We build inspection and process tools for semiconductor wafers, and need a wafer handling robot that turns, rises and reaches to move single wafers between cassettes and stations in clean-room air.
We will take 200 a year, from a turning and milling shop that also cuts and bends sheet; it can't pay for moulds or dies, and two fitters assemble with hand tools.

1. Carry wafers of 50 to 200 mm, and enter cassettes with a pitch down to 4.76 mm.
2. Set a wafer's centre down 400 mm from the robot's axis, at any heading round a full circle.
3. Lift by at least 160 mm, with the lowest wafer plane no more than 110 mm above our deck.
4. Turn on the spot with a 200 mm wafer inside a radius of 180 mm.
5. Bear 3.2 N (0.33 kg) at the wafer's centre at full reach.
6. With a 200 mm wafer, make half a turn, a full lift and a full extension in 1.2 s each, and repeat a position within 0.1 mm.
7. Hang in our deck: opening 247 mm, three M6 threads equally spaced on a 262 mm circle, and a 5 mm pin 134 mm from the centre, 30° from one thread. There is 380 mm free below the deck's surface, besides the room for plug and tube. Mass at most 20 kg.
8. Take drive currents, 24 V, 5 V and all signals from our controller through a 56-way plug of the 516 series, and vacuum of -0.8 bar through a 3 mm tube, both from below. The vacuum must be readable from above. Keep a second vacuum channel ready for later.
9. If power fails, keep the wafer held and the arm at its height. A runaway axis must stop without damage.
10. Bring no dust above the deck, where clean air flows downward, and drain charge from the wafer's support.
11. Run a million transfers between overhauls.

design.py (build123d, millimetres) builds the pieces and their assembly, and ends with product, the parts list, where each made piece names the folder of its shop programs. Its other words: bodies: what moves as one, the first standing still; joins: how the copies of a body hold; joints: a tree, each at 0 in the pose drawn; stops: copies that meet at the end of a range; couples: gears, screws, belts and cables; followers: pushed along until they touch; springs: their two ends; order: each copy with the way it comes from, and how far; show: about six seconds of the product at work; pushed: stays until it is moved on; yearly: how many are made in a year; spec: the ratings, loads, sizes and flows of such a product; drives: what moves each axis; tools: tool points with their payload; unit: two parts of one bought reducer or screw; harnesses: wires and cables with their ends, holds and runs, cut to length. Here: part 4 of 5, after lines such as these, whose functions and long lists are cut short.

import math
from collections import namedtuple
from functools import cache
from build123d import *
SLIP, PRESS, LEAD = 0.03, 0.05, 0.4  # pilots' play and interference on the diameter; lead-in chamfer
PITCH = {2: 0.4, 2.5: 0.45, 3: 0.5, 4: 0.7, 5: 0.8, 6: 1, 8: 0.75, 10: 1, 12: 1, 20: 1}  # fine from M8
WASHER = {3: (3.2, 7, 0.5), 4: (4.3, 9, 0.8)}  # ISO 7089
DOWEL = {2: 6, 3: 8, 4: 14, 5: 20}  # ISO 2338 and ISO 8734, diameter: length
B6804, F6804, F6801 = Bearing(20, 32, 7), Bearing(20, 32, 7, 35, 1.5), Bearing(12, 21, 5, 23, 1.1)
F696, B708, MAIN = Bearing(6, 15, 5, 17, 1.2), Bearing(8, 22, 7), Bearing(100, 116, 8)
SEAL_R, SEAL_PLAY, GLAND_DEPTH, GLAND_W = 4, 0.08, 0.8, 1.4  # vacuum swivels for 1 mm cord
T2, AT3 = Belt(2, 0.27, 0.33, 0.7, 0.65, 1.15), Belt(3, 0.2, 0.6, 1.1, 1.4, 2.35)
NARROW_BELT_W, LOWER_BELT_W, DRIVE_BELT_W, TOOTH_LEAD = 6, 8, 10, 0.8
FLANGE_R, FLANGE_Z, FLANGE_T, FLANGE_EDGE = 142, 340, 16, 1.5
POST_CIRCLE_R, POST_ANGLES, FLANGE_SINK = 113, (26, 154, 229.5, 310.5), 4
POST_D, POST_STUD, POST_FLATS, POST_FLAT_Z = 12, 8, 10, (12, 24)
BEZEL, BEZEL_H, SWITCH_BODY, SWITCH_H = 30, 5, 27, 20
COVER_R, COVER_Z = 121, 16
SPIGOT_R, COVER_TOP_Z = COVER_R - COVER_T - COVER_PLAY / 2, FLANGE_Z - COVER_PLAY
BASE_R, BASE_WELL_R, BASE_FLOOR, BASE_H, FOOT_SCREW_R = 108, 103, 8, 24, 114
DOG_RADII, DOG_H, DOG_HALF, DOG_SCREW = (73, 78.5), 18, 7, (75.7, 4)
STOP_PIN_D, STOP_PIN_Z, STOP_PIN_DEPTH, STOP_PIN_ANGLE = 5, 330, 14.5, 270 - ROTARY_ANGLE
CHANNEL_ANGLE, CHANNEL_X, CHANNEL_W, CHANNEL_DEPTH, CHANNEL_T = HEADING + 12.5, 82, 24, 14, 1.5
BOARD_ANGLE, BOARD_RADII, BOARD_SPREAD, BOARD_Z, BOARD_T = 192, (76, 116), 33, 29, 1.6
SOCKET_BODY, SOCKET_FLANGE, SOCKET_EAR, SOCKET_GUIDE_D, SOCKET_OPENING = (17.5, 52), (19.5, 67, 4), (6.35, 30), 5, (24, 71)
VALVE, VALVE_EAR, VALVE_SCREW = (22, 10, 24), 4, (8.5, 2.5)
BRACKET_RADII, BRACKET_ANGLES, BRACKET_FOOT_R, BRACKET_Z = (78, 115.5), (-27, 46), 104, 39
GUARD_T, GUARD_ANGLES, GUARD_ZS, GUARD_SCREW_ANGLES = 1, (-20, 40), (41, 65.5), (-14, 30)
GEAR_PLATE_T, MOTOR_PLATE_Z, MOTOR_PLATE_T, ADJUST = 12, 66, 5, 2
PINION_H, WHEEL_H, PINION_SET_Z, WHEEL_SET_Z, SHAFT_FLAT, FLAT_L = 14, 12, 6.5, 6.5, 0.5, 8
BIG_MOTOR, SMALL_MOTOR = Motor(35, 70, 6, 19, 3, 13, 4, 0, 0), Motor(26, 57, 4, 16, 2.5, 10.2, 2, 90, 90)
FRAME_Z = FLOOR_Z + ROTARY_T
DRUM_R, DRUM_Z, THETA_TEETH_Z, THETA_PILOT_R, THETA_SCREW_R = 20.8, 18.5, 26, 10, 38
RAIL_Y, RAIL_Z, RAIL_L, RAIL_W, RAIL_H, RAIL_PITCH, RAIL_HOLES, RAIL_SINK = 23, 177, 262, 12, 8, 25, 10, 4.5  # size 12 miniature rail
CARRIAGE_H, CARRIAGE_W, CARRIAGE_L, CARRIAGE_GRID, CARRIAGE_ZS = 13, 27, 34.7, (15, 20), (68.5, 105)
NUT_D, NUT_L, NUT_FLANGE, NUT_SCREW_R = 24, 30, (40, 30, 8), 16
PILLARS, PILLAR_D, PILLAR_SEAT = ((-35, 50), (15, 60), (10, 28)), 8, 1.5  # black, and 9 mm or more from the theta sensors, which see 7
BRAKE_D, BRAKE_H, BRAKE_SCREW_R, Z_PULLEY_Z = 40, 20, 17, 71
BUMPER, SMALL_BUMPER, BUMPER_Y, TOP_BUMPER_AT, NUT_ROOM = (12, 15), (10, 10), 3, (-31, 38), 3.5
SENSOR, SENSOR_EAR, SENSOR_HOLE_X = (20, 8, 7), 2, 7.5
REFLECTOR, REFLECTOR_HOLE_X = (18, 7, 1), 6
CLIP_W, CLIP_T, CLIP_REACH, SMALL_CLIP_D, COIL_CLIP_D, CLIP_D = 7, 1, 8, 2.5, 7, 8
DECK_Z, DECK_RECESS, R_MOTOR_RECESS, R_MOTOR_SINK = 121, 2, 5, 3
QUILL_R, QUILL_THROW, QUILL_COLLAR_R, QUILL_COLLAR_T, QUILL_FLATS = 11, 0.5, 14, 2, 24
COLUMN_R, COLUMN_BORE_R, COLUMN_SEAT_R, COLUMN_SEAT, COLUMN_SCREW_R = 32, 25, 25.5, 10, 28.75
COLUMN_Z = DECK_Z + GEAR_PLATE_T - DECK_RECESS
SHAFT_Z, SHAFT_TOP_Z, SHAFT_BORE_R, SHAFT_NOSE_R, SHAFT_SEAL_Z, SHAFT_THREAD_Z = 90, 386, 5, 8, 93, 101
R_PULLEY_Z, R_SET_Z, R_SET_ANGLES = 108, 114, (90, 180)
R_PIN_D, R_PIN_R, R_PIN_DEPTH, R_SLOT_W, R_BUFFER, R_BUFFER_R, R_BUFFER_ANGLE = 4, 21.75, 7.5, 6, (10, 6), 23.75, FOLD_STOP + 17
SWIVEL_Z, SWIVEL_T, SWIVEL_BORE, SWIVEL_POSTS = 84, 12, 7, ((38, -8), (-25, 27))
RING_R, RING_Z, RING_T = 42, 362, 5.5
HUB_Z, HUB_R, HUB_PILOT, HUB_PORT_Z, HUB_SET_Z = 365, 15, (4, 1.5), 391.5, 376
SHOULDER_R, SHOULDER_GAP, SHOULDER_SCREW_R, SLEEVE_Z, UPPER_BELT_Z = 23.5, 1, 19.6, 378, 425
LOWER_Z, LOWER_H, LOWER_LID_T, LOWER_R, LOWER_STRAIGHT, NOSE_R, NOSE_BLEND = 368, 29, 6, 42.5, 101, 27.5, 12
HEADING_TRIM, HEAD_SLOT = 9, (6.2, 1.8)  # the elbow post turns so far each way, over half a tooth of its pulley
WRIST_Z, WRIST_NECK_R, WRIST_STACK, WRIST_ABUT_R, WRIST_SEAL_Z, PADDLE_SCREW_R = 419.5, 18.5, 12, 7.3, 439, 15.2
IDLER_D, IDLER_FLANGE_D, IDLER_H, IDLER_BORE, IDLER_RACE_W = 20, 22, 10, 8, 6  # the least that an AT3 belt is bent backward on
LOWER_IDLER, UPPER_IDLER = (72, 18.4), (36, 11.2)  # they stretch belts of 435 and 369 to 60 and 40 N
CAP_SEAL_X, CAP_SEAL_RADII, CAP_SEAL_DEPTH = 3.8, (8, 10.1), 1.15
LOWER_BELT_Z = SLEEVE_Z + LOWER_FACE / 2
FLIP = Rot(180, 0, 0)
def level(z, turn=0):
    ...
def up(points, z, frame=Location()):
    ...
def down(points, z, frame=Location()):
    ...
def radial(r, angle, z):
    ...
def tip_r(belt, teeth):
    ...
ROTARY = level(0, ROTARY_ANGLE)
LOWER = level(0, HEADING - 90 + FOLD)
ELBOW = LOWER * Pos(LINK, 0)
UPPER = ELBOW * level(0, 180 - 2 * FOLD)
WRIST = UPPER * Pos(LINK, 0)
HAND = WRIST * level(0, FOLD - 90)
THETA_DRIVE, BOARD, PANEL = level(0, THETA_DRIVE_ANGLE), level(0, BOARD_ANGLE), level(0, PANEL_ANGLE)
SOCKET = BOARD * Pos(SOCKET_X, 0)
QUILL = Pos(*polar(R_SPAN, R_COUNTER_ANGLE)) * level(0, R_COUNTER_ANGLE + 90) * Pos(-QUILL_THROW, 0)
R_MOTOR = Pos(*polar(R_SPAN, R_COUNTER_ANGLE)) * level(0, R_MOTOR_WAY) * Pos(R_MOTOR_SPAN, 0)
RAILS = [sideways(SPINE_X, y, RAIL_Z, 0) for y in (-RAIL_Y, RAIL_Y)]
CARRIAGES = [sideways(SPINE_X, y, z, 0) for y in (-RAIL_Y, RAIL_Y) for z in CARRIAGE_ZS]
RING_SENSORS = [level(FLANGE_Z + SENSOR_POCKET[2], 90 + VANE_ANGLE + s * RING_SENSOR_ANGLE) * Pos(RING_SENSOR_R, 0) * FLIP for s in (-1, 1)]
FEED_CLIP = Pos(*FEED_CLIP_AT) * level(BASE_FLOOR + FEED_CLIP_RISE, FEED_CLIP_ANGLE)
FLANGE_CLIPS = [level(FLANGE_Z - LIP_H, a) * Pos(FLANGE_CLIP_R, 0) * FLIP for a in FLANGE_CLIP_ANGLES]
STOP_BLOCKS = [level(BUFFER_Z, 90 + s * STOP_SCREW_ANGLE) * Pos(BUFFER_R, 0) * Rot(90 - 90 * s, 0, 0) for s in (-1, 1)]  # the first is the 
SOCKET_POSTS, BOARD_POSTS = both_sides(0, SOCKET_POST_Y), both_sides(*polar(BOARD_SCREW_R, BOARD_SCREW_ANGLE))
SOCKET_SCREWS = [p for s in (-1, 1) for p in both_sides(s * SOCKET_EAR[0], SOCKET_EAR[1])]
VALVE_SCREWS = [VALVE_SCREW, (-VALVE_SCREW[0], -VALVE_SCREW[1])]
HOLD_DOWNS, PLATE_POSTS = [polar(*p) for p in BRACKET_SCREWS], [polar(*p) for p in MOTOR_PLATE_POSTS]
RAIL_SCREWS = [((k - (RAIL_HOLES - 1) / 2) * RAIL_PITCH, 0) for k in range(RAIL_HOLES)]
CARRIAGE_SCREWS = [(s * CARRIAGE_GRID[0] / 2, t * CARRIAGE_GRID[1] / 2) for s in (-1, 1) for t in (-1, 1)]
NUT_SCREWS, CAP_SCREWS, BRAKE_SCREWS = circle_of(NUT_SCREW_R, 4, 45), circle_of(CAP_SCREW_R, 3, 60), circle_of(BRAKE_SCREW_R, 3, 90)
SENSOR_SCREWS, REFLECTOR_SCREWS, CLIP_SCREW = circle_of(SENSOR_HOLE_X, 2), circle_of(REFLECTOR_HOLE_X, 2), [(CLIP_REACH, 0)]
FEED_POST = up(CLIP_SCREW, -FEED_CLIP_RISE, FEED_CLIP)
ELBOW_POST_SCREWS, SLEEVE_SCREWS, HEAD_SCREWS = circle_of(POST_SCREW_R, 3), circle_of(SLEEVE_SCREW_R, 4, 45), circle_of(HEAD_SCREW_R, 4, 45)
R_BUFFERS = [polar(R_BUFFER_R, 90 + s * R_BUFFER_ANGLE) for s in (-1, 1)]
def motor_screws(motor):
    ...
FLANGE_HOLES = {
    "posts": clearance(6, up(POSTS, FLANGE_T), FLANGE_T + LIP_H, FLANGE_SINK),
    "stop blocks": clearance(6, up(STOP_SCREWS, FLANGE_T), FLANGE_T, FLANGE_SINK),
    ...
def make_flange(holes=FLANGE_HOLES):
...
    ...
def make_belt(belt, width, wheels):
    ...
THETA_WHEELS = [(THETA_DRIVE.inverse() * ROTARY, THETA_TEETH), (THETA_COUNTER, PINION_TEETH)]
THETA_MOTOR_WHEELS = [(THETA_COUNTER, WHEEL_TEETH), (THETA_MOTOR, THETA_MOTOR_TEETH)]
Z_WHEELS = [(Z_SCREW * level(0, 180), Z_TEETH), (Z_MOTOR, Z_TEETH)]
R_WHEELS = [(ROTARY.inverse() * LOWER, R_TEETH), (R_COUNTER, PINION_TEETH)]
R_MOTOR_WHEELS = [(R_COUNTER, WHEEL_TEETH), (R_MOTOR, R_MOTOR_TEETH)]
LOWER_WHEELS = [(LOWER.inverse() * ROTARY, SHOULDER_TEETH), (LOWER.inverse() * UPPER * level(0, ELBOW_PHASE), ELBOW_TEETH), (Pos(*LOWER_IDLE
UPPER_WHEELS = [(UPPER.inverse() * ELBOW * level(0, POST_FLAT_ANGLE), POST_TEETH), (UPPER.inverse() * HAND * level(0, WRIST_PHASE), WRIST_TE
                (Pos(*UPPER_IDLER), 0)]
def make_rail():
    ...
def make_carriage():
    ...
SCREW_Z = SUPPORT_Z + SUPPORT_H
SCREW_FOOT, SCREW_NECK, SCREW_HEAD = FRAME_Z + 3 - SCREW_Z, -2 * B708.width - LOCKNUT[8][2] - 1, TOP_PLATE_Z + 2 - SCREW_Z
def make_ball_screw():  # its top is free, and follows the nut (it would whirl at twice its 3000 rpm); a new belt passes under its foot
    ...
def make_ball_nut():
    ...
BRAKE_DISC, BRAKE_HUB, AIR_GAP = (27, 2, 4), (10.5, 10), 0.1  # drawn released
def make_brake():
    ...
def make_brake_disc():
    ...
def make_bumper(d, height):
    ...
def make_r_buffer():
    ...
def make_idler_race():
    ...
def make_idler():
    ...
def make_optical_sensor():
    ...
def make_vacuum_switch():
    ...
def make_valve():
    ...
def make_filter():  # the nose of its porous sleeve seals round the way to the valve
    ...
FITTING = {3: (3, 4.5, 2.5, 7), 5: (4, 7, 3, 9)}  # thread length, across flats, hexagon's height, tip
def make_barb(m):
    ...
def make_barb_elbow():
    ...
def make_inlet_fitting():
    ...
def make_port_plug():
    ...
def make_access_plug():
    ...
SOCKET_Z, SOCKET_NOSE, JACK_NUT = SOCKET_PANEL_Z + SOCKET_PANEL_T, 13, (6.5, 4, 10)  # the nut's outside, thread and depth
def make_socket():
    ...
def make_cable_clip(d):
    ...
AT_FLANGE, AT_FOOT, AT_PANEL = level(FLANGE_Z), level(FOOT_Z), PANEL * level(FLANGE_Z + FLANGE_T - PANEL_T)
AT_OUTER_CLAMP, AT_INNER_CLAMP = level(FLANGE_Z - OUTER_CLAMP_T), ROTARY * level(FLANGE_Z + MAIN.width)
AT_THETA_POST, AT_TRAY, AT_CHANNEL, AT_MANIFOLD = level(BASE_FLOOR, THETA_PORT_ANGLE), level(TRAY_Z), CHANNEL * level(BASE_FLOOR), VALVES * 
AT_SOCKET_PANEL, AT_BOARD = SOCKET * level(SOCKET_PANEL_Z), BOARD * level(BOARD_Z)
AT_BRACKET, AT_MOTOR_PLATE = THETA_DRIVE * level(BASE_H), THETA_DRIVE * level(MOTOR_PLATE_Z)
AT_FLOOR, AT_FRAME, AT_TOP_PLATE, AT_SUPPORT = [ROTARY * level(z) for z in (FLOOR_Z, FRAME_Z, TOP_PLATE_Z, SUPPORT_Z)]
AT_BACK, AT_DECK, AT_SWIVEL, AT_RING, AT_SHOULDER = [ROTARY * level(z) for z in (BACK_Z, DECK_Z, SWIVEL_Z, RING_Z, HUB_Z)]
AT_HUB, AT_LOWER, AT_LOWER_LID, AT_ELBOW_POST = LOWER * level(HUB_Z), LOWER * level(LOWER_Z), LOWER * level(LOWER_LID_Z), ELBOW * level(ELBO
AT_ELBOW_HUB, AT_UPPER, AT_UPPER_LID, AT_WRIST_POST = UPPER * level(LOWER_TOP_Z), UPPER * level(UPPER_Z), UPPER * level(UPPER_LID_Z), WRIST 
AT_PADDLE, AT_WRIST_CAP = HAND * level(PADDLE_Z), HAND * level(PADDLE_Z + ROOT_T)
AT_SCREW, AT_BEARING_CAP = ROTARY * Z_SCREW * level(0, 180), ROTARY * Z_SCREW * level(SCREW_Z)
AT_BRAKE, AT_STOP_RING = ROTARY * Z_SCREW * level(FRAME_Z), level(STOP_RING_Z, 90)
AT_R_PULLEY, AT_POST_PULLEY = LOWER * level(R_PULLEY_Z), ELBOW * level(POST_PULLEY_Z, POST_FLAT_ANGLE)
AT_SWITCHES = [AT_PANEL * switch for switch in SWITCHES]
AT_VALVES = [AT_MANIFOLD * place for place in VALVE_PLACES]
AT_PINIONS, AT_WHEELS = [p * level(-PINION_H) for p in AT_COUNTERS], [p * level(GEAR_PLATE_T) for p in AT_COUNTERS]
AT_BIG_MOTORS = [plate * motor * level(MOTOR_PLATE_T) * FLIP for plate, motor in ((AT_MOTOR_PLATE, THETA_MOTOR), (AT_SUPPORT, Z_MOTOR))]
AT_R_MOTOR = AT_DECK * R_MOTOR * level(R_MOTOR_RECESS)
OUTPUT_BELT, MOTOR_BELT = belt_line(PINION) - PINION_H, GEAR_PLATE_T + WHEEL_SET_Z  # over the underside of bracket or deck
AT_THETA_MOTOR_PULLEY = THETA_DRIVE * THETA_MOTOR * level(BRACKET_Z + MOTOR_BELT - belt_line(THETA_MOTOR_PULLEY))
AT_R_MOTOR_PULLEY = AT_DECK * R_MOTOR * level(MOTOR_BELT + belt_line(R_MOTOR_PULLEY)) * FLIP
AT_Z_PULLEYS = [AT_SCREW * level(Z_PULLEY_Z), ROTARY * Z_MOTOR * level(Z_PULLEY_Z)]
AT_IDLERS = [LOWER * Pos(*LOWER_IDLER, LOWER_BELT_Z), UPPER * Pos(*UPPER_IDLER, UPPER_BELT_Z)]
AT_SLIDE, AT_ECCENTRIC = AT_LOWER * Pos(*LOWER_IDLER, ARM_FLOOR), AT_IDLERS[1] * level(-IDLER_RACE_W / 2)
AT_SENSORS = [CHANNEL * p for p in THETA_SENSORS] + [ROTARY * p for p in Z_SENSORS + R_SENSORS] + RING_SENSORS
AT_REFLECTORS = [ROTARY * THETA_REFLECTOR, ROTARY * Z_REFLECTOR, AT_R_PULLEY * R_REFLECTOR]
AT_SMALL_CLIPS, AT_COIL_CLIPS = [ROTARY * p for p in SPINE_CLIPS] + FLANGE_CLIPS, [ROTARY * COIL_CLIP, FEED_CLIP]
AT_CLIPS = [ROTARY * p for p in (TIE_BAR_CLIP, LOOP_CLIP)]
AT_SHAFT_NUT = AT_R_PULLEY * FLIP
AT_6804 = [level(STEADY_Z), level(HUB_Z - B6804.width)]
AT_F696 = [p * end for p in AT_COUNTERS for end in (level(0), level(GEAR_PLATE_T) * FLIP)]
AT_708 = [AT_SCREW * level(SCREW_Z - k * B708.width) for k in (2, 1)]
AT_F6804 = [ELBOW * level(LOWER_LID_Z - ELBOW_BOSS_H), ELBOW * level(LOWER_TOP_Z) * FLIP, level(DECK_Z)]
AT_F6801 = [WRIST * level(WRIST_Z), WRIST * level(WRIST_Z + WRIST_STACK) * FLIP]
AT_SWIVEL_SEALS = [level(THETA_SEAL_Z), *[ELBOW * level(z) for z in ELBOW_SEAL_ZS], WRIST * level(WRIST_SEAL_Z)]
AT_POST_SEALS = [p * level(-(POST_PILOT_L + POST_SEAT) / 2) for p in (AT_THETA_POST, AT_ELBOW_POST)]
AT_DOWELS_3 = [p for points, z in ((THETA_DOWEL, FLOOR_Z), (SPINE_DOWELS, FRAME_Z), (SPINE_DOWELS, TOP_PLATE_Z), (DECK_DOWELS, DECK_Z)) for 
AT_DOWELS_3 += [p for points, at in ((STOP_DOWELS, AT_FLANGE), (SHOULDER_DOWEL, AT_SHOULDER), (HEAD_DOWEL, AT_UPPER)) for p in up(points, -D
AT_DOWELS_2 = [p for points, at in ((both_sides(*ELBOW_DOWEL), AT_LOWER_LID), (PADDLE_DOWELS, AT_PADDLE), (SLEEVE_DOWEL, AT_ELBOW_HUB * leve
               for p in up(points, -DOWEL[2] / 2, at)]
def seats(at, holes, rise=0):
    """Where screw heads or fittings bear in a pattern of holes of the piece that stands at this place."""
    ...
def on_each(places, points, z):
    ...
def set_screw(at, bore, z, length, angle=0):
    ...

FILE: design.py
AT_SMALL_BARBS = [p for at, holes in ((AT_THETA_POST, THETA_POST_HOLES), (AT_HUB, HUB_HOLES), (AT_ELBOW_POST, ELBOW_POST_HOLES), (AT_ELBOW_HUB, ELBOW_HUB_HOLES),
                                      (AT_WRIST_POST, WRIST_POST_HOLES)) for p in seats(at, holes["port"])]
AT_BARBS = seats(AT_MANIFOLD, GALLERIES["arm outlet"]) + seats(AT_MANIFOLD, MANIFOLD_HOLES["switch outlets"]) + [p * level(-BEZEL_H - SWITCH_H) * FLIP for p in AT_SWITCHES]
AT_PORT_PLUGS = [p for name, holes in GALLERIES.items() if name != "arm outlet" for p in seats(AT_MANIFOLD, holes)]
AT_BARB_ELBOWS = [AT_FRAME * level(0, 25), AT_SWIVEL * level(0, -25) * FLIP]
STANDOFFS = {
    (3, 8): up(SOCKET_POSTS, BASE_FLOOR, SOCKET), (3, 10): up(SOCKET_POSTS, SOCKET_Z, SOCKET) + FEED_POST,
    (4, 15): up(PLATE_POSTS, BRACKET_H, AT_BRACKET), (4, 25): down(SWIVEL_POSTS, 0, AT_DECK)}
AT_WASHERS_3 = up(BOARD_SCREWS, BOARD_T, AT_BOARD) + up(motor_screws(BIG_MOTOR), MOTOR_PLATE_T, AT_BIG_MOTORS[1])
AT_PLUNGERS, AT_SPRINGS = [[block * along_buffer(y) for block in STOP_BLOCKS] for y in (PLUNGER_Y, SPRING_Y)]
AT_WASHERS_4 = seats(AT_BRACKET, BRACKET_HOLES["hold-down"]) + up(PLATE_POSTS, MOTOR_PLATE_T, AT_MOTOR_PLATE)
AT_EARTHS = seats(AT_FLOOR, FLOOR_HOLES["earth"]) + seats(AT_SWIVEL, SWIVEL_HOLES["earth"])

# What each set of screws holds: the screw, the body that it moves with, and its places.
# Locknuts, set screws and all screws that move with an axis are fitted with removable thread-locking compound.
SCREWS = {
    "flange": ("Button screw M6x25", "chassis", seats(AT_FLANGE, FLANGE_HOLES["posts"])),
    "stop blocks": ("Button screw M6x20", "chassis", seats(AT_FLANGE, FLANGE_HOLES["stop blocks"])),
    "sensor panel": ("Pan screw M2x6", "chassis", seats(AT_PANEL, PANEL_HOLES["screws"])),
    "cover": ("Pan screw M2x6", "chassis", seats(Location(), BASE_HOLES["cover"], COVER_R - SPIGOT_R)),
    "foot ring": ("Cap screw M3x12", "chassis", seats(AT_FOOT, FOOT_HOLES["screws"])),
    "outer clamp": ("Countersunk screw M4x12", "chassis", seats(AT_OUTER_CLAMP, OUTER_CLAMP_HOLES["screws"])),
    "theta post": ("Cap screw M3x8", "chassis", seats(Location(), BASE_HOLES["theta post"])),
    "tray": ("Countersunk screw M3x8", "chassis", seats(AT_TRAY, TRAY_HOLES["screws"])),
    "channel foot": ("Cap screw M3x6", "chassis", seats(AT_CHANNEL, CHANNEL_HOLES["foot"])),
    "channel head": ("Cap screw M3x6", "chassis", seats(AT_CHANNEL, CHANNEL_HOLES["head"])),
    "theta sensor 1": ("Pan screw M2x6", "chassis", up(SENSOR_SCREWS, SENSOR_EAR, AT_SENSORS[0])),
    "theta sensor 2": ("Pan screw M2x6", "chassis", up(SENSOR_SCREWS, SENSOR_EAR, AT_SENSORS[1])),
    "ring sensors": ("Pan screw M2x5", "chassis", on_each(RING_SENSORS, SENSOR_SCREWS, SENSOR_EAR)),
    "flange clips": ("Button screw M3x6", "chassis", on_each(FLANGE_CLIPS, CLIP_SCREW, 2 * CLIP_T)),
    "feed clip": ("Button screw M3x6", "chassis", up(CLIP_SCREW, 2 * CLIP_T, FEED_CLIP)),
    **{f"plunger {n}": ("Cap screw M3x6", "chassis", seats(block, STOP_BLOCK_HOLES["keepers"])) for n, block in enumerate(STOP_BLOCKS, 1)},
    "stop dog": ("Countersunk screw M2.5x8", "stop ring", seats(AT_STOP_RING, STOP_RING_HOLES["dog"])),
    "socket": ("Cap screw M3x6", "chassis", seats(AT_SOCKET_PANEL, SOCKET_PANEL_HOLES["socket"])),
    "board rim": ("Cap screw M3x12", "chassis", [p * level(WASHER[3][2]) for p in AT_WASHERS_3[:2]]),
    "board": ("Cap screw M3x6", "chassis", [p * level(WASHER[3][2]) for p in AT_WASHERS_3[2:4]]),
    "manifold": ("Cap screw M3x8", "chassis", seats(Location(), BASE_HOLES["manifold"])),
    "valves": ("Cap screw M2x8", "chassis", on_each(AT_VALVES, VALVE_SCREWS, VALVE_EAR)),
    "theta bracket": ("Cap screw M4x35", "chassis", [p * level(WASHER[4][2]) for p in AT_WASHERS_4[:2]]),
    "motor plate": ("Cap screw M4x12", "chassis", [p * level(WASHER[4][2]) for p in AT_WASHERS_4[2:]]),
    "theta motor": ("Countersunk screw M3x10", "chassis", seats(AT_MOTOR_PLATE, MOTOR_PLATE_HOLES["motor"])),
    "belt guard": ("Button screw M3x6", "chassis", seats(AT_BRACKET, BRACKET_HOLES["guard"], GUARD_T)),
    "theta motor pulley": ("Set screw M3x3", "theta rotor", set_screw(AT_THETA_MOTOR_PULLEY, THETA_MOTOR_PULLEY.bore, THETA_MOTOR_PULLEY.set_z, 3)),
    "theta pinion": ("Set screw M3x3", "theta countershaft", set_screw(AT_PINIONS[0], PINION.bore, PINION.set_z, 3)),
    "theta wheel": ("Set screw M4x5", "theta countershaft", set_screw(AT_WHEELS[0], F696.bore, WHEEL_SET_Z, 5)),
    "theta pulley": ("Cap screw M4x12", "rotary unit", seats(AT_FLOOR, FLOOR_HOLES["pulley"])),
    "spine foot": ("Cap screw M4x12", "rotary unit", seats(AT_FLOOR, FLOOR_HOLES["spine"])),
    "spine head": ("Cap screw M4x12", "rotary unit", seats(AT_TOP_PLATE, TOP_PLATE_HOLES["spine"])),
    "tie bar foot": ("Cap screw M3x12", "rotary unit", seats(AT_FLOOR, FLOOR_HOLES["tie bar"])),
    "tie bar head": ("Cap screw M3x12", "rotary unit", seats(AT_TOP_PLATE, TOP_PLATE_HOLES["tie bar"])),
    "rails": ("Cap screw M3x10", "rotary unit", on_each([ROTARY * p for p in RAILS], RAIL_SCREWS, RAIL_H - RAIL_SINK)),
    "z sensors": ("Cap screw M2x6", "rotary unit", on_each(AT_SENSORS[2:4], SENSOR_SCREWS, SENSOR_EAR)),
    "theta reflector": ("Pan screw M2x4", "rotary unit", on_each(AT_REFLECTORS[:1], REFLECTOR_SCREWS, REFLECTOR[2])),
    "spine clips": ("Button screw M3x6", "rotary unit", on_each(AT_SMALL_CLIPS[:4], CLIP_SCREW, 2 * CLIP_T)),
    "coil clip": ("Button screw M3x6", "rotary unit", on_each(AT_COIL_CLIPS[:1], CLIP_SCREW, 2 * CLIP_T)),
    "tie bar clip": ("Button screw M3x6", "rotary unit", on_each(AT_CLIPS[:1], CLIP_SCREW, 2 * CLIP_T)),
    "inner clamp": ("Countersunk screw M3x8", "rotary unit", seats(AT_INNER_CLAMP, INNER_CLAMP_HOLES["screws"])),
    "brake": ("Cap screw M3x25", "rotary unit", up(BRAKE_SCREWS, BRAKE_H, AT_BRAKE)),
    "floor earth": ("Button screw M3x6", "rotary unit", AT_EARTHS[:1]),
    "pillars": ("Cap screw M4x12", "rotary unit", seats(AT_FLOOR, FLOOR_HOLES["pillars"])),
    "screw support": ("Cap screw M4x12", "rotary unit", seats(AT_SUPPORT, SUPPORT_HOLES["pillars"])),
    "bearing cap": ("Cap screw M3x8", "rotary unit", seats(AT_BEARING_CAP, BEARING_CAP_HOLES["screws"])),
    "z motor": ("Cap screw M3x10", "rotary unit", [p * level(WASHER[3][2]) for p in AT_WASHERS_3[4:]]),
    "screw pulley": ("Set screw M3x3", "ball screw", set_screw(AT_Z_PULLEYS[0], Z_PULLEY.bore, Z_PULLEY.set_z, 3)),
    "z motor pulley": ("Set screw M3x3", "z rotor", set_screw(AT_Z_PULLEYS[1], Z_PULLEY.bore, Z_PULLEY.set_z, 3)),
    "carriages": ("Cap screw M3x6", "lift", seats(AT_BACK, BACK_HOLES["carriages"])),
    "z reflector": ("Pan screw M2x4", "lift", on_each(AT_REFLECTORS[1:2], REFLECTOR_SCREWS, REFLECTOR[2])),
    "deck": ("Cap screw M4x20", "lift", seats(AT_DECK, DECK_HOLES["back plate"])),
    "ball nut": ("Cap screw M4x20", "lift", seats(AT_DECK, DECK_HOLES["nut screws"])),
    "column": ("Cap screw M3x12", "lift", seats(AT_DECK, DECK_HOLES["column"])),
    "r motor": ("Cap screw M2.5x8", "lift", up(motor_screws(SMALL_MOTOR), GEAR_PLATE_T - R_MOTOR_SINK, AT_DECK * R_MOTOR)),
    "quill": ("Set screw M4x5", "lift", [AT_DECK * QUILL_CLAMP * level(QUILL_R - SLIP / 2 + 5)]),
    "swivel plate": ("Cap screw M4x12", "lift", seats(AT_SWIVEL, SWIVEL_HOLES["standoffs"])),
    "r sensors": ("Pan screw M2x6", "lift", on_each(AT_SENSORS[4:6], SENSOR_SCREWS, SENSOR_EAR)),
    "loop clip": ("Button screw M3x6", "lift", on_each(AT_CLIPS[1:], CLIP_SCREW, 2 * CLIP_T)),
    "lift earth": ("Button screw M3x6", "lift", AT_EARTHS[1:]),
    "shoulder ring": ("Cap screw M3x8", "lift", seats(AT_RING, RING_HOLES["screws"])),
    "shoulder pulley": ("Cap screw M3x20", "lift", seats(AT_SHOULDER, SHOULDER_HOLES["screws"])),
    "r motor pulley": ("Set screw M3x3", "r rotor", set_screw(AT_R_MOTOR_PULLEY, R_MOTOR_PULLEY.bore, R_MOTOR_PULLEY.set_z, 3)),
    "r pinion": ("Set screw M3x3", "r countershaft", set_screw(AT_PINIONS[1], PINION.bore, PINION.set_z, 3)),
    "r wheel": ("Set screw M4x5", "r countershaft", set_screw(AT_WHEELS[1], F696.bore, WHEEL_SET_Z, 5)),
    "r reflector": ("Pan screw M2x4", "lower link", on_each(AT_REFLECTORS[2:], REFLECTOR_SCREWS, REFLECTOR[2])),
    "r pulley": ("Set screw M5x12", "lower link", [p for a in R_SET_ANGLES for p in set_screw(LOWER, B6804.bore, R_SET_Z, 12, a)]),
    "r hub": ("Set screw M4x5", "lower link", set_screw(LOWER, B6804.bore, HUB_SET_Z, 5, 180)),
    "shaft nut": ("Set screw M3x5", "lower link", [AT_SHAFT_NUT * p * level(B6804.bore / 2 + 5) for p in NUT_LOCKS[20]]),
    "shoulder": ("Countersunk screw M2.5x12", "lower link", seats(AT_LOWER_LID, LOWER_LID_HOLES["hub"])),
    "levelling": ("Set screw M3x5", "lower link", seats(AT_LOWER_LID, LOWER_LID_HOLES["levelling"], 5 - LOWER_LID_T)),
    "lower lid": ("Countersunk screw M2x12", "lower link", seats(AT_LOWER_LID, LOWER_LID_HOLES["rim"])),
    "elbow cover": ("Cap screw M2.5x10", "lower link", seats(AT_LOWER_LID, ELBOW_COVER_HOLES["screws"])),
    "elbow post": ("Button screw M3x6", "lower link", down(ELBOW_POST_SCREWS, LOWER_Z + HEAD_SLOT[1], ELBOW)),
    "post pulley": ("Set screw M4x5", "lower link", set_screw(AT_POST_PULLEY, POST_PULLEY.bore, POST_PULLEY.set_z, 5)),
    "lower idler": ("Button screw M3x8", "lower link", down([LOWER_IDLER], HEAD_SLOT[1], AT_LOWER)),
    "elbow hub": ("Cap screw M2.5x20", "upper link", seats(AT_ELBOW_HUB, ELBOW_HUB_HOLES["sleeve"])),
    "upper link": ("Cap screw M3x8", "upper link", seats(AT_UPPER, UPPER_HOLES["elbow hub"])),
    "wrist post": ("Cap screw M3x8", "upper link", seats(AT_UPPER, UPPER_HOLES["wrist post"])),
    "upper idler": ("Countersunk screw M3x16", "upper link", seats(AT_ECCENTRIC, ECCENTRIC_HOLES["screw"])),

    "upper lid": ("Countersunk screw M2x8", "upper link", seats(AT_UPPER_LID, UPPER_LID_HOLES["rim"])),
    "paddle": ("Cap screw M3x12", "paddle", seats(AT_PADDLE, PADDLE_HOLES["screws"])),
    "wrist cap": ("Cap screw M2x8", "paddle", seats(AT_WRIST_CAP, WRIST_CAP_HOLES["screws"]))}


def all_screws(name):
    return [place * make_screw(name) for screw, _, places in SCREWS.values() if screw == name for place in places]


if __name__ == "__main__":
    assembly = Compound(children=[
        Location() * make_bottom_plate(),  # Bottom plate-1
        AT_FOOT * make_foot_ring(),  # Foot ring-1
        level(COVER_Z) * make_cover(),  # Cover-1
        *[level(BASE_H, a) * Pos(POST_CIRCLE_R, 0) * make_frame_post() for a in POST_ANGLES],  # Frame post
        AT_FLANGE * make_flange(),  # Flange-1
        *[p * make_mounting_bush() for p in seats(AT_FLANGE, FLANGE_HOLES["bushes"], -FLANGE_T)],  # Mounting bush
        *[p * make_access_plug() for p in seats(AT_FLANGE, FLANGE_HOLES["access"])],  # Access plug
        AT_PANEL * make_sensor_panel(),  # Sensor panel-1
        *[p * make_vacuum_switch() for p in AT_SWITCHES],  # Vacuum switch
        AT_OUTER_CLAMP * make_outer_clamp_ring(),  # Outer clamp ring-1
        AT_FLANGE * make_outer_ring(MAIN),  # Main bearing outer ring-1
        AT_FLANGE * make_inner_ring(MAIN),  # Main bearing inner ring-1
        *[p * make_stop_block() for p in STOP_BLOCKS],  # Stop block
        *[p * make_plunger() for p in AT_PLUNGERS],  # Plunger
        *[p * make_buffer_spring() for p in AT_SPRINGS],  # Buffer spring
        AT_STOP_RING * make_stop_ring(),  # Stop ring-1
        AT_STOP_RING * level(-DOG_H) * make_stop_dog(),  # Stop dog-1
        AT_THETA_POST * make_theta_post(),  # Theta post-1
        AT_TRAY * make_coil_tray(),  # Coil tray-1
        AT_CHANNEL * make_cable_channel(),  # Cable channel-1
        AT_SOCKET_PANEL * make_socket_panel(),  # Socket panel-1
        SOCKET * level(SOCKET_Z) * make_socket(),  # Socket-1
        AT_BOARD * make_junction_board(),  # Junction board-1
        AT_MANIFOLD * make_manifold(),  # Manifold-1
        *[p * make_valve() for p in AT_VALVES],  # Valve
        *[p * make_filter() for p in seats(AT_MANIFOLD, MANIFOLD_HOLES["filter"])],  # Filter
        AT_BRACKET * make_theta_bracket(),  # Theta bracket-1
        AT_MOTOR_PLATE * make_theta_motor_plate(),  # Theta motor plate-1
        AT_BRACKET * make_belt_guard(),  # Belt guard-1
        *[p * make_motor(BIG_MOTOR) for p in AT_BIG_MOTORS],  # Servomotor
        *[p * make_motor_shaft(BIG_MOTOR) for p in AT_BIG_MOTORS],  # Servomotor rotor
        AT_THETA_MOTOR_PULLEY * make_flanged_pulley(THETA_MOTOR_PULLEY),  # Theta motor pulley-1
        *[p * make_countershaft() for p in AT_PINIONS],  # Countershaft
        *[p * make_flanged_pulley(PINION) for p in AT_PINIONS],  # Pinion pulley
        *[p * make_counter_pulley() for p in AT_WHEELS],  # Counter pulley
        THETA_DRIVE * level(BRACKET_Z + MOTOR_BELT) * make_belt(T2, DRIVE_BELT_W, THETA_MOTOR_WHEELS),  # Theta motor belt-1
        THETA_DRIVE * level(BRACKET_Z + OUTPUT_BELT) * make_belt(AT3, DRIVE_BELT_W, THETA_WHEELS),  # Theta belt-1
        ROTARY * level(DRUM_Z) * make_theta_pulley(),  # Theta pulley-1
        AT_FLOOR * make_rotary_floor(),  # Rotary floor-1
        AT_FRAME * make_spine(),  # Spine-1
        AT_FRAME * make_tie_bar(),  # Tie bar-1
        AT_TOP_PLATE * make_top_plate(),  # Top plate-1
        AT_INNER_CLAMP * make_inner_clamp_ring(),  # Inner clamp ring-1
        *[p * make_dowel(STOP_PIN_D) for p in seats(AT_TOP_PLATE, TOP_PLATE_HOLES["stop pin"], -STOP_PIN_DEPTH)],  # Stop pin
        *[ROTARY * p * make_rail() for p in RAILS],  # Rail
        *[ROTARY * p * make_carriage() for p in CARRIAGES],  # Carriage
        *[p * make_bumper(*BUMPER) for p in seats(AT_TOP_PLATE, TOP_PLATE_HOLES["bumper"])],  # Bumper
        *[p * make_bumper(*SMALL_BUMPER) for p in seats(AT_FLOOR, FLOOR_HOLES["bumper"])],  # Small bumper
        *[p * make_pillar() for p in up(PILLARS, -PILLAR_SEAT, AT_FRAME)],  # Pillar
        AT_SUPPORT * make_screw_support(),  # Screw support-1
        AT_BEARING_CAP * make_bearing_cap(),  # Bearing cap-1
        AT_SCREW * level(SCREW_Z) * make_ball_screw(),  # Ball screw-1
        AT_SCREW * level(DECK_Z) * make_ball_nut(),  # Ball nut-1
        AT_708[0] * FLIP * make_locknut(8),  # Locknut M8-1
        AT_BRAKE * make_brake(),  # Brake-1
        AT_SCREW * level(FRAME_Z + BRAKE_DISC[1]) * make_brake_disc(),  # Brake disc-1
        *[p * make_flanged_pulley(Z_PULLEY) for p in AT_Z_PULLEYS],  # Z pulley
        ROTARY * level(Z_PULLEY_Z + belt_line(Z_PULLEY)) * make_belt(AT3, NARROW_BELT_W, Z_WHEELS),  # Z belt-1
        AT_BACK * make_back_plate(),  # Back plate-1
        AT_DECK * make_lift_deck(),  # Lift deck-1
        AT_DECK * QUILL * make_quill(),  # Quill-1
        ROTARY * level(COLUMN_Z) * make_column(),  # Column-1
        ROTARY * level(RING_Z - COLUMN_SEAT) * make_column_plug(),  # Column plug-1
        AT_RING * make_shoulder_ring(),  # Shoulder ring-1
        AT_SHOULDER * make_shoulder_pulley(),  # Shoulder pulley-1
        AT_SWIVEL * make_swivel_plate(),  # Swivel plate-1
        AT_R_MOTOR * make_motor(SMALL_MOTOR),  # R servomotor-1
        AT_R_MOTOR * make_motor_shaft(SMALL_MOTOR),  # R servomotor rotor-1
        AT_R_MOTOR_PULLEY * make_flanged_pulley(R_MOTOR_PULLEY),  # R motor pulley-1
        AT_DECK * level(MOTOR_BELT) * make_belt(T2, DRIVE_BELT_W, R_MOTOR_WHEELS),  # R motor belt-1
        AT_DECK * level(OUTPUT_BELT) * make_belt(AT3, DRIVE_BELT_W, R_WHEELS),  # R belt-1
        LOWER * level(SHAFT_Z) * make_r_shaft(),  # R shaft-1
        AT_R_PULLEY * make_r_pulley(),  # R pulley-1
        *[p * make_dowel(R_PIN_D) for p in seats(AT_R_PULLEY, R_PULLEY_HOLES["stop pin"], -R_PIN_DEPTH)],  # R stop pin
        *[p * make_r_buffer() for p in up(R_BUFFERS, 0, AT_DECK)],  # R buffer
        AT_SHAFT_NUT * make_locknut(20),  # Locknut M20-1
        AT_HUB * make_r_hub(),  # R hub-1
        AT_LOWER * make_lower_link(),  # Lower link-1
        AT_LOWER_LID * make_lower_lid(),  # Lower lid-1
        AT_LOWER_LID * make_elbow_cover(),  # Elbow cover-1
        AT_ELBOW_POST * make_elbow_post(),  # Elbow post-1
        AT_POST_PULLEY * make_flanged_pulley(POST_PULLEY),  # Post pulley-1
        LOWER * level(LOWER_BELT_Z) * make_belt(AT3, LOWER_BELT_W, LOWER_WHEELS),  # Lower belt-1
        AT_SLIDE * make_idler_slide(),  # Idler slide-1
        AT_ECCENTRIC * make_eccentric(),  # Eccentric-1
        *[p * make_idler_race() for p in AT_IDLERS],  # Idler race
        *[p * make_idler() for p in AT_IDLERS],  # Idler
        UPPER * level(SLEEVE_Z) * make_elbow_pulley(),  # Elbow pulley-1
        AT_F6804[0] * level(F6804.width) * make_elbow_spacer(),  # Elbow spacer-1
        AT_ELBOW_HUB * make_elbow_hub(),  # Elbow hub-1
        AT_UPPER * make_upper_link(),  # Upper link-1
        AT_UPPER_LID * make_upper_lid(),  # Upper lid-1
        UPPER * level(UPPER_BELT_Z) * make_belt(AT3, NARROW_BELT_W, UPPER_WHEELS),  # Upper belt-1
        AT_WRIST_POST * make_wrist_post(),  # Wrist post-1
        WRIST * level(WRIST_Z + F6801.width) * make_wrist_spacer(),  # Wrist spacer-1
        WRIST * level(WRIST_Z + WRIST_STACK) * make_wrist_nut(),  # Wrist nut-1
        HAND * level(WRIST_Z) * make_wrist_pulley(),  # Wrist pulley-1
        AT_PADDLE * make_paddle(),  # Paddle-1
        AT_PADDLE * make_closing_strip(),  # Closing strip-1
        AT_WRIST_CAP * make_wrist_cap(),  # Wrist cap-1
        *[p * make_optical_sensor() for p in AT_SENSORS],  # Optical sensor
        *[p * make_reflector() for p in AT_REFLECTORS],  # Reflector
        *[p * make_inner_ring(B6804) for p in AT_6804],  # Bearing 6804 inner ring
        *[p * make_outer_ring(B6804) for p in AT_6804],  # Bearing 6804 outer ring
        *[p * make_inner_ring(F696) for p in AT_F696],  # Bearing F696 inner ring
        *[p * make_outer_ring(F696) for p in AT_F696],  # Bearing F696 outer ring
        *[p * make_inner_ring(B708) for p in AT_708],  # Bearing 708 inner ring
        *[p * make_outer_ring(B708) for p in AT_708],  # Bearing 708 outer ring
        *[p * make_inner_ring(F6804) for p in AT_F6804],  # Bearing F6804 inner ring
        *[p * make_outer_ring(F6804) for p in AT_F6804],  # Bearing F6804 outer ring
        *[p * make_inner_ring(F6801) for p in AT_F6801],  # Bearing F6801 inner ring
        *[p * make_outer_ring(F6801) for p in AT_F6801],  # Bearing F6801 outer ring
        *[p * make_o_ring(6, 1) for p in AT_SWIVEL_SEALS],  # Swivel O-ring
        *[level(z) * make_o_ring(14, 1) for z in (SHAFT_SEAL_Z, SHAFT_TOP_Z + GLAND_DEPTH / 2)],  # Shaft O-ring
        *[p * make_o_ring(9, 1.5) for p in AT_POST_SEALS],  # Post O-ring
        AT_WRIST_CAP * Pos(CAP_SEAL_X, 0, CAP_SEAL_DEPTH / 2) * make_o_ring(16, 1.5),  # Cap O-ring-1
        *[p * make_barb(3) for p in AT_SMALL_BARBS],  # Barb M3
        *[p * make_barb(5) for p in AT_BARBS],  # Barb M5
        *[p * make_barb_elbow() for p in AT_BARB_ELBOWS],  # Barb elbow
        *[p * make_inlet_fitting() for p in seats(AT_MANIFOLD, MANIFOLD_HOLES["inlet"])],  # Inlet fitting
        *[p * make_port_plug() for p in AT_PORT_PLUGS],  # Port plug
        *[p * make_cable_clip(SMALL_CLIP_D) for p in AT_SMALL_CLIPS],  # Small cable clip
        *[p * make_cable_clip(COIL_CLIP_D) for p in AT_COIL_CLIPS],  # Coil clip
        *[p * make_cable_clip(CLIP_D) for p in AT_CLIPS],  # Cable clip
        *[p * make_dowel(2) for p in AT_DOWELS_2],  # Dowel 2x6
        *[p * make_dowel(3) for p in AT_DOWELS_3],  # Dowel 3x8
        *[p * make_washer(3) for p in AT_WASHERS_3],  # Washer M3
        *[p * make_washer(4) for p in AT_WASHERS_4],  # Washer M4
        *[p * make_nut() for p in on_each(AT_SENSORS[:2], SENSOR_SCREWS, -CHANNEL_T - 1.6)],  # Nut M2
        *[p * make_board_spacer() for p in up(BOARD_POSTS, BASE_H, BOARD)],  # Board spacer
        *[p * make_standoff(3, 8) for p in STANDOFFS[3, 8]],  # Standoff M3x8
        *[p * make_standoff(3, 10) for p in STANDOFFS[3, 10]],  # Standoff M3x10
        *[p * make_standoff(4, 15) for p in STANDOFFS[4, 15]],  # Standoff M4x15
        *[p * make_standoff(4, 25) for p in STANDOFFS[4, 25]],  # Standoff M4x25
        *all_screws("Button screw M3x6"),  # Button screw M3x6
        *all_screws("Button screw M3x8"),  # Button screw M3x8
        *all_screws("Button screw M6x20"),  # Button screw M6x20
        *all_screws("Button screw M6x25"),  # Button screw M6x25
        *all_screws("Cap screw M2x6"),  # Cap screw M2x6
        *all_screws("Cap screw M2x8"),  # Cap screw M2x8
        *all_screws("Cap screw M2.5x8"),  # Cap screw M2.5x8
        *all_screws("Cap screw M2.5x10"),  # Cap screw M2.5x10
        *all_screws("Cap screw M2.5x20"),  # Cap screw M2.5x20
        *all_screws("Cap screw M3x6"),  # Cap screw M3x6
        *all_screws("Cap screw M3x8"),  # Cap screw M3x8
        *all_screws("Cap screw M3x10"),  # Cap screw M3x10
        *all_screws("Cap screw M3x12"),  # Cap screw M3x12
        *all_screws("Cap screw M3x20"),  # Cap screw M3x20
        *all_screws("Cap screw M3x25"),  # Cap screw M3x25
        *all_screws("Cap screw M4x12"),  # Cap screw M4x12
        *all_screws("Cap screw M4x20"),  # Cap screw M4x20
        *all_screws("Cap screw M4x35"),  # Cap screw M4x35
        *all_screws("Countersunk screw M2x8"),  # Countersunk screw M2x8
        *all_screws("Countersunk screw M2x12"),  # Countersunk screw M2x12
        *all_screws("Countersunk screw M2.5x8"),  # Countersunk screw M2.5x8
        *all_screws("Countersunk screw M2.5x12"),  # Countersunk screw M2.5x12
        *all_screws("Countersunk screw M3x8"),  # Countersunk screw M3x8
        *all_screws("Countersunk screw M3x10"),  # Countersunk screw M3x10
        *all_screws("Countersunk screw M3x16"),  # Countersunk screw M3x16
        *all_screws("Countersunk screw M4x12"),  # Countersunk screw M4x12
        *all_screws("Pan screw M2x4"),  # Pan screw M2x4
        *all_screws("Pan screw M2x5"),  # Pan screw M2x5
        *all_screws("Pan screw M2x6"),  # Pan screw M2x6
        *all_screws("Set screw M3x3"),  # Set screw M3x3
        *all_screws("Set screw M3x5"),  # Set screw M3x5
        *all_screws("Set screw M4x5"),  # Set screw M4x5
        *all_screws("Set screw M5x12"),  # Set screw M5x12
    ])


# ======== The product ========
def copies(piece, *numbers):
    return [f"{piece}-{n}" for n in numbers]


def first(*pieces):
    return [f"{piece}-1" for piece in pieces]


def screws(*held):
    """Names of the screws that hold these things."""
    names, counts = {}, {}
    for what, (screw, _, places) in SCREWS.items():
        before = counts.get(screw, 0)
        counts[screw] = before + len(places)
        names[what] = copies(screw, *range(before + 1, counts[screw] + 1))
    return [name for what in held for name in names[what]]


def inner(size, *numbers):
    return copies(f"Bearing {size} inner ring", *numbers)


def outer(size, *numbers):
    return copies(f"Bearing {size} outer ring", *numbers)


def spot(place, x=0, y=0, z=0):
    return [round(v, 3) for v in (place * Pos(x, y, z)).position]


def way(place, x=0, y=0, z=1):
    return [round(v, 5) for v in ((place * Pos(x, y, z)).position - place.position).normalized()]


def thread(male, m, place, start, end):
    return {"male": male, "d": m, "pitch": PITCH[m], "from": spot(place, z=start), "to": spot(place, z=end)}


def made(name, material, finish, holes={}, outside=()):
    threads = [thread(False, h.size, p, 0, -h.length) for h in holes.values() if h.kind == "tapped" for p in h.places]
    threads += [thread(True, m, Location(), start, end) for m, start, end in outside]
    return {name: {"folder": name.lower().replace(" ", "_"), "material": material, "finish": finish, **({"threads": threads} if threads else {})}}


def bought(name, material, finish, grams, threads=()):
    return {"bought": name, "material": material, "finish": finish, "grams": grams, **({"threads": list(threads)} if threads else {})}


def bearing(piece, name, grams):
    return {f"{piece} {ring} ring": bought(name, "bearing steel", "ground steel", round(grams * share, 1)) for ring, share in (("inner", 0.35), ("outer", 0.65))}


def servomotor(piece, name, m, grams):
    return {piece: bought(name, "steel", "black paint", grams[0], [thread(False, m.screw, p, 0, -2 * m.screw) for p in up(motor_screws(m), 0)]),
            f"{piece} rotor": bought(name, "steel", "ground steel", grams[1])}


def pulley(p, grams):
    reach = p.hub_d / 2 if p.set_z > p.face else tip_r(p.belt, p.teeth)
    name = f"flanged timing pulley {'T2' if p.belt == T2 else 'AT3'}, zero gap, {p.teeth} teeth, {p.face - 1} mm belt, bore {p.bore}"
    return bought(name, "aluminium 6061", "aluminium", grams, [thread(False, p.set_m, radial(0, 0, p.set_z), p.bore / 2, reach)])


def belt(kind, width, wheels):
    teeth = round(sum(wrap + span for *_, wrap, span in belt_way(kind, wheels)) / kind.pitch)
    name = f"timing belt {'T2' if kind == T2 else 'AT3'}, {width} wide, endless, {teeth * kind.pitch} long, {teeth} teeth, steel cords"
    return bought(name, "polyurethane rubber", "#c9b98f plastic", round(teeth * kind.pitch ** 2 * width * 7e-4, 1))


ALUMINIUM, SHEET, STAINLESS = "aluminium 6061-T6", "aluminium 5052-H32", "stainless steel 303"
DARK, LID, BLACK, CLEAR_ANODISED = [f"{colour} anodised aluminium" for colour in ("#3d3640", "#7d7179", "#1e1e20", "#c4c6c9")]
PALE = "#cbbfb6 nickel"  # electroless, so that the paddle conducts
RAIL_SET = f"profile rail and two carriages, miniature 12, standard, {RAIL_L} long, 2.84 kN"
BALL_SCREW = "ground ball screw and nut 12 x 5, thread 227 long, tapped flange, one end machined, 3.7 kN"
BRAKE = "spring-applied brake 0.3 N m, 24 V 6 W, bore 6 with flat, 40 x 20, with friction flange and socket"
IDLER = f"smooth flanged belt idler {IDLER_D} x {IDLER_H} on a shielded ball bearing, bore {IDLER_BORE}"
POST_THREAD, SHAFT_THREAD = (6, -POST_STUD, -2), (20, SHAFT_THREAD_Z - SHAFT_Z, R_PULLEY_Z + 1 - SHAFT_Z)
WRIST_THREAD = (12, WRIST_SEAT + WRIST_STACK + 4, WRIST_SEAT + WRIST_STACK - 1)

PIECES = {
    **made("Bottom plate", ALUMINIUM, BLACK, BASE_HOLES), **made("Foot ring", ALUMINIUM, CLEAR_ANODISED),
    **made("Cover", "steel DC01", "#19191b paint"), **made("Frame post", "free-cutting steel 11SMnPb30", "nickel", POST_HOLES, [POST_THREAD]),
    **made("Flange", ALUMINIUM, LID, FLANGE_HOLES), **made("Mounting bush", STAINLESS, "stainless steel"), **made("Sensor panel", "acrylic", "#8b97a8 plastic"),
    **made("Outer clamp ring", ALUMINIUM, CLEAR_ANODISED), **made("Stop block", ALUMINIUM, BLACK, STOP_BLOCK_HOLES), **made("Stop ring", "stainless steel 304", "stainless steel"),
    **made("Theta post", STAINLESS, "stainless steel", THETA_POST_HOLES), **made("Coil tray", "acetal (POM)", "white plastic"),
    **made("Cable channel", SHEET, "aluminium"), **made("Socket panel", SHEET, "aluminium"), **made("Junction board", "FR4", "green plastic"),
    **made("Manifold", ALUMINIUM, CLEAR_ANODISED, MANIFOLD_HOLES), **made("Theta bracket", ALUMINIUM, CLEAR_ANODISED, BRACKET_HOLES),
    **made("Theta motor plate", ALUMINIUM, CLEAR_ANODISED), **made("Countershaft", STAINLESS, "stainless steel"),
    **made("Counter pulley", ALUMINIUM, CLEAR_ANODISED, WHEEL_HOLES), **made("Theta pulley", ALUMINIUM, CLEAR_ANODISED, THETA_PULLEY_HOLES),
    **made("Rotary floor", ALUMINIUM, CLEAR_ANODISED, FLOOR_HOLES), **made("Spine", ALUMINIUM, BLACK, SPINE_HOLES), **made("Tie bar", ALUMINIUM, BLACK, TIE_BAR_HOLES),
    **made("Top plate", ALUMINIUM, CLEAR_ANODISED, TOP_PLATE_HOLES), **made("Inner clamp ring", ALUMINIUM, CLEAR_ANODISED),
    **made("Screw support", ALUMINIUM, CLEAR_ANODISED, SUPPORT_HOLES), **made("Bearing cap", ALUMINIUM, CLEAR_ANODISED),
    **made("Back plate", ALUMINIUM, BLACK, BACK_HOLES), **made("Lift deck", ALUMINIUM, BLACK, DECK_HOLES), **made("Column", ALUMINIUM, DARK, COLUMN_HOLES),
    **made("Column plug", ALUMINIUM, "aluminium", COLUMN_PLUG_HOLES), **made("Shoulder ring", ALUMINIUM, CLEAR_ANODISED), **made("Shoulder pulley", ALUMINIUM, CLEAR_ANODISED),
    **made("Swivel plate", ALUMINIUM, CLEAR_ANODISED, SWIVEL_HOLES), **made("R shaft", "stainless steel 304", "ground steel", outside=[SHAFT_THREAD]),
    **made("R pulley", ALUMINIUM, BLACK, R_PULLEY_HOLES), **made("R hub", STAINLESS, "stainless steel", HUB_HOLES),
    **made("Lower link", ALUMINIUM, DARK, LOWER_HOLES), **made("Lower lid", ALUMINIUM, LID, LOWER_LID_HOLES), **made("Elbow cover", ALUMINIUM, DARK),
    **made("Elbow post", STAINLESS, "stainless steel", ELBOW_POST_HOLES), **made("Eccentric", STAINLESS, "stainless steel"),
    **made("Elbow pulley", ALUMINIUM, CLEAR_ANODISED, SLEEVE_HOLES), **made("Elbow hub", ALUMINIUM, DARK, ELBOW_HUB_HOLES),
    **made("Upper link", ALUMINIUM, DARK, UPPER_HOLES), **made("Upper lid", ALUMINIUM, LID), **made("Wrist post", "aluminium 7075-T6", DARK, WRIST_POST_HOLES, [WRIST_THREAD]),
    **made("Wrist pulley", ALUMINIUM, BLACK, WRIST_HOLES), **made("Paddle", "aluminium 7075-T6", PALE, PADDLE_HOLES), **made("Closing strip", SHEET, PALE),
    **made("Wrist cap", ALUMINIUM, DARK), **made("Reflector", SHEET, "aluminium"), **made("Quill", STAINLESS, "stainless steel"),
    **made("Wrist spacer", STAINLESS, "stainless steel"), **made("Elbow spacer", STAINLESS, "stainless steel"), **made("Idler slide", STAINLESS, "stainless steel", SLIDE_HOLES),
    **made("Pillar", STAINLESS, "blackened steel", PILLAR_HOLES), **made("Stop dog", "aluminium 7075-T6", BLACK, DOG_HOLES), **made("Belt guard", SHEET, BLACK),
    **made("Plunger", "acetal (POM)", "white plastic"), **made("Buffer spring", "spring steel", "zinc steel"),
    **servomotor("Servomotor", "brushed DC servomotor 35 x 70, 24 V 60 W, 0.12 N m at 4800 rpm, 2.9 A, with 1000-line RS-422 encoder", BIG_MOTOR, (380, 19)),
    **servomotor("R servomotor", "brushed DC servomotor 26 x 57, 24 V 40 W, 0.058 N m at 6600 rpm, 2 A, with 1000-line RS-422 encoder", SMALL_MOTOR, (178, 7)),
    **bearing("Main bearing", "thin section bearing 100 x 116 x 8, four-point, 9.4 kN", 115),
    **bearing("Bearing F696", "flanged ball bearing F696ZZ 6 x 15 x 5", 4.3), **bearing("Bearing 708", "angular-contact ball bearing 708 8 x 22 x 7, matched pair", 11),
    **bearing("Bearing F6804", "flanged ball bearing F6804ZZ 20 x 32 x 7, conductive grease", 20),
    **bearing("Bearing F6801", "flanged ball bearing F6801ZZ 12 x 21 x 5, conductive grease", 7),
    "Bearing 6804 inner ring": {"bought": "BEARING 6804"}, "Bearing 6804 outer ring": {"bought": "BEARING 6804"},
    "Pinion pulley": pulley(PINION, 5), "Z pulley": pulley(Z_PULLEY, 3.2), "Theta motor pulley": pulley(THETA_MOTOR_PULLEY, 3),
    "R motor pulley": pulley(R_MOTOR_PULLEY, 2), "Post pulley": pulley(POST_PULLEY, 7),
    "Theta belt": belt(AT3, DRIVE_BELT_W, THETA_WHEELS), "Theta motor belt": belt(T2, DRIVE_BELT_W, THETA_MOTOR_WHEELS), "Z belt": belt(AT3, NARROW_BELT_W, Z_WHEELS),
    "R belt": belt(AT3, DRIVE_BELT_W, R_WHEELS), "R motor belt": belt(T2, DRIVE_BELT_W, R_MOTOR_WHEELS),
    "Lower belt": belt(AT3, LOWER_BELT_W, LOWER_WHEELS), "Upper belt": belt(AT3, NARROW_BELT_W, UPPER_WHEELS),
    "Idler": bought(IDLER, "steel", "ground steel", 14), "Idler race": bought(IDLER, "bearing steel", "ground steel", 2),
    "Rail": bought(RAIL_SET, "bearing steel", "ground steel", 170),
    "Carriage": bought(RAIL_SET, "bearing steel", "ground steel", 34, [thread(False, 3, p, 0, -3.5) for p in up(CARRIAGE_SCREWS, CARRIAGE_H)]),
    "Ball screw": bought(BALL_SCREW, "hardened steel", "ground steel", 200, [thread(True, 8, Location(), SCREW_NECK, 1 - 2 * B708.width)]),
    "Ball nut": bought(BALL_SCREW, "hardened steel", "ground steel", 110, [thread(False, 4, p, 0, -NUT_FLANGE[2]) for p in up(NUT_SCREWS, 0)]),
    "Brake": bought(BRAKE, "mild steel S235", "zinc steel", 150), "Brake disc": bought(BRAKE, "steel hub, disc with linings", "black plastic", 11),
    **{piece: bought(f"urethane bumper {d} x {h}, 95 Shore A, on an M3 stud", "urethane on steel", "#c8862a plastic", grams, [thread(True, 3, Location(), 0, -STUD)])
       for piece, (d, h), grams in (("Bumper", BUMPER, 3), ("Small bumper", SMALL_BUMPER, 1.7))},
    "R buffer": bought("plain urethane buffer 10 x 6, 95 Shore A", "polyurethane rubber", "#c8862a plastic", 0.55),
    "Optical sensor": bought("reflective optical sensor, red light, 2 to 7 mm, 5 V 0.1 W, open collector, dark on, with socket", "PC", "black plastic", 2),
    "Vacuum switch": bought("digital vacuum switch 30 x 30, 0 to -101 kPa, 24 V 1 W, NPN, M5 port", "PBT", "#3b4a66 plastic", 40,
                            [thread(False, 5, level(-BEZEL_H - SWITCH_H), 0, 5)]),
    "Valve": bought("3/2 solenoid valve for vacuum, normally open, 10 mm, manifold mount with gasket, 24 V 1 W", "PBT", "#d8d8d2 plastic", 13),
    "Filter": bought("screw-in vacuum filter cartridge M10x1, 10 um, sealed at head and nose", "stainless steel 316", "stainless steel", 7, [thread(True, 10, Location(), 0, -5)]),
    "Socket": bought("rack-and-panel socket, 516 series, 56 ways, 8.5 A, board tails, centre jack nut, polarising guides, M3 inserts", "PBT", "#1f9c94 plastic", 42,
                     [thread(False, 3, p, 0, SOCKET_FLANGE[2]) for p in up(SOCKET_SCREWS, 0)] + [thread(False, JACK_NUT[1], level(-SOCKET_NOSE), 1, JACK_NUT[2])]),
    "Access plug": bought("ribbed push-in hole plug 16 mm, domed head 19", "PA6", "#3a3d42 plastic", 0.8),
    **{piece: bought(name, "stainless steel 303", "stainless steel", grams, [thread(True, m, Location(), 0, -FITTING[m][0])]) for piece, name, m, grams in (
        ("Barb M3", "barb fitting M3 for 4 x 2.5 hose, with gasket", 3, 0.5), ("Barb M5", "barb fitting M5 for 4 x 2.5 hose, with gasket", 5, 1.6),
        ("Barb elbow", "barb elbow M5 for 4 x 2.5 hose, with gasket", 5, 3), ("Port plug", "blanking plug M5, with gasket", 5, 1.6),
        ("Inlet fitting", "push-in fitting M5 for 3 mm tube, hexagon socket, with gasket", 5, 2))},
    **{piece: bought(f"nylon P-clip {d} mm, 7 wide, M3", "PA6", "white plastic", grams)
       for piece, d, grams in (("Cable clip", CLIP_D, 0.38), ("Coil clip", COIL_CLIP_D, 0.35), ("Small cable clip", SMALL_CLIP_D, 0.2))},
    **{f"Locknut M{m}": bought(f"slotted locknut M{m}x{PITCH[m]}" + (", with radial locking thread M3" if NUT_LOCKS[m] else ""), "steel", "blackened steel", grams,
                               [thread(False, m, Location(), 0, LOCKNUT[m][2]), *[thread(False, 3, p, m / 2, LOCKNUT[m][0] / 2) for p in NUT_LOCKS[m]]])
       for m, grams in ((8, 4), (20, 19))},
    "Wrist nut": bought("thin hexagon nut M12x1, 14 across flats, 3 high", "stainless steel 303", "stainless steel", 1.5, [thread(False, 12, Location(), 0, WRIST_NUT[1])]),
    **{f"Standoff M{m}x{n}": bought(f"hexagon standoff M{m} x {n}, male-female", "steel", "zinc steel", round(0.02 * m * m * n, 1),
                                    [thread(True, m, Location(), 0, -STUD), thread(False, m, Location(), n, n - standoff_depth(n))]) for m, n in STANDOFFS},
    **{f"{use} O-ring": {"bought": f"ORING {size}", "material": "rubber FKM"} for use, size in (("Swivel", "6x1"), ("Shaft", "14x1"), ("Post", "9x1.5"), ("Cap", "16x1.5"))},
    **{piece: bought(f"hardened dowel pin {d} m6 x {DOWEL[d]}, steel, ISO 8734", "hardened steel", "ground steel", grams)
       for piece, d, grams in (("Stop pin", STOP_PIN_D, 3.1), ("R stop pin", R_PIN_D, 1.4))},
    "Board spacer": bought("aluminium round spacer M3 x 5, plain, outside 6", "aluminium", "aluminium", 0.27),
    "Nut M2": {"bought": "ISO4032 M2"}, "Dowel 2x6": {"bought": "ISO2338 2x6"}, "Dowel 3x8": {"bought": "ISO2338 3x8"},
    "Washer M3": {"bought": "ISO7089 M3"}, "Washer M4": {"bought": "ISO7089 M4"}}
STANDARDS = {"Cap": "ISO4762", "Countersunk": "ISO10642", "Button": "ISO7380", "Pan": "ISO7045", "Set": "ISO4026"}
DARK_SCREWS = ("Set", SCREWS["deck"][0])  # a deck screw's head passes the upper Z sensor
PIECES |= {screw: {"bought": f"{STANDARDS[screw.split()[0]]} {screw.split()[-1]}", "finish": "blackened steel" if screw.startswith(DARK_SCREWS) else "stainless steel"}
           for screw, _, _ in SCREWS.values()}
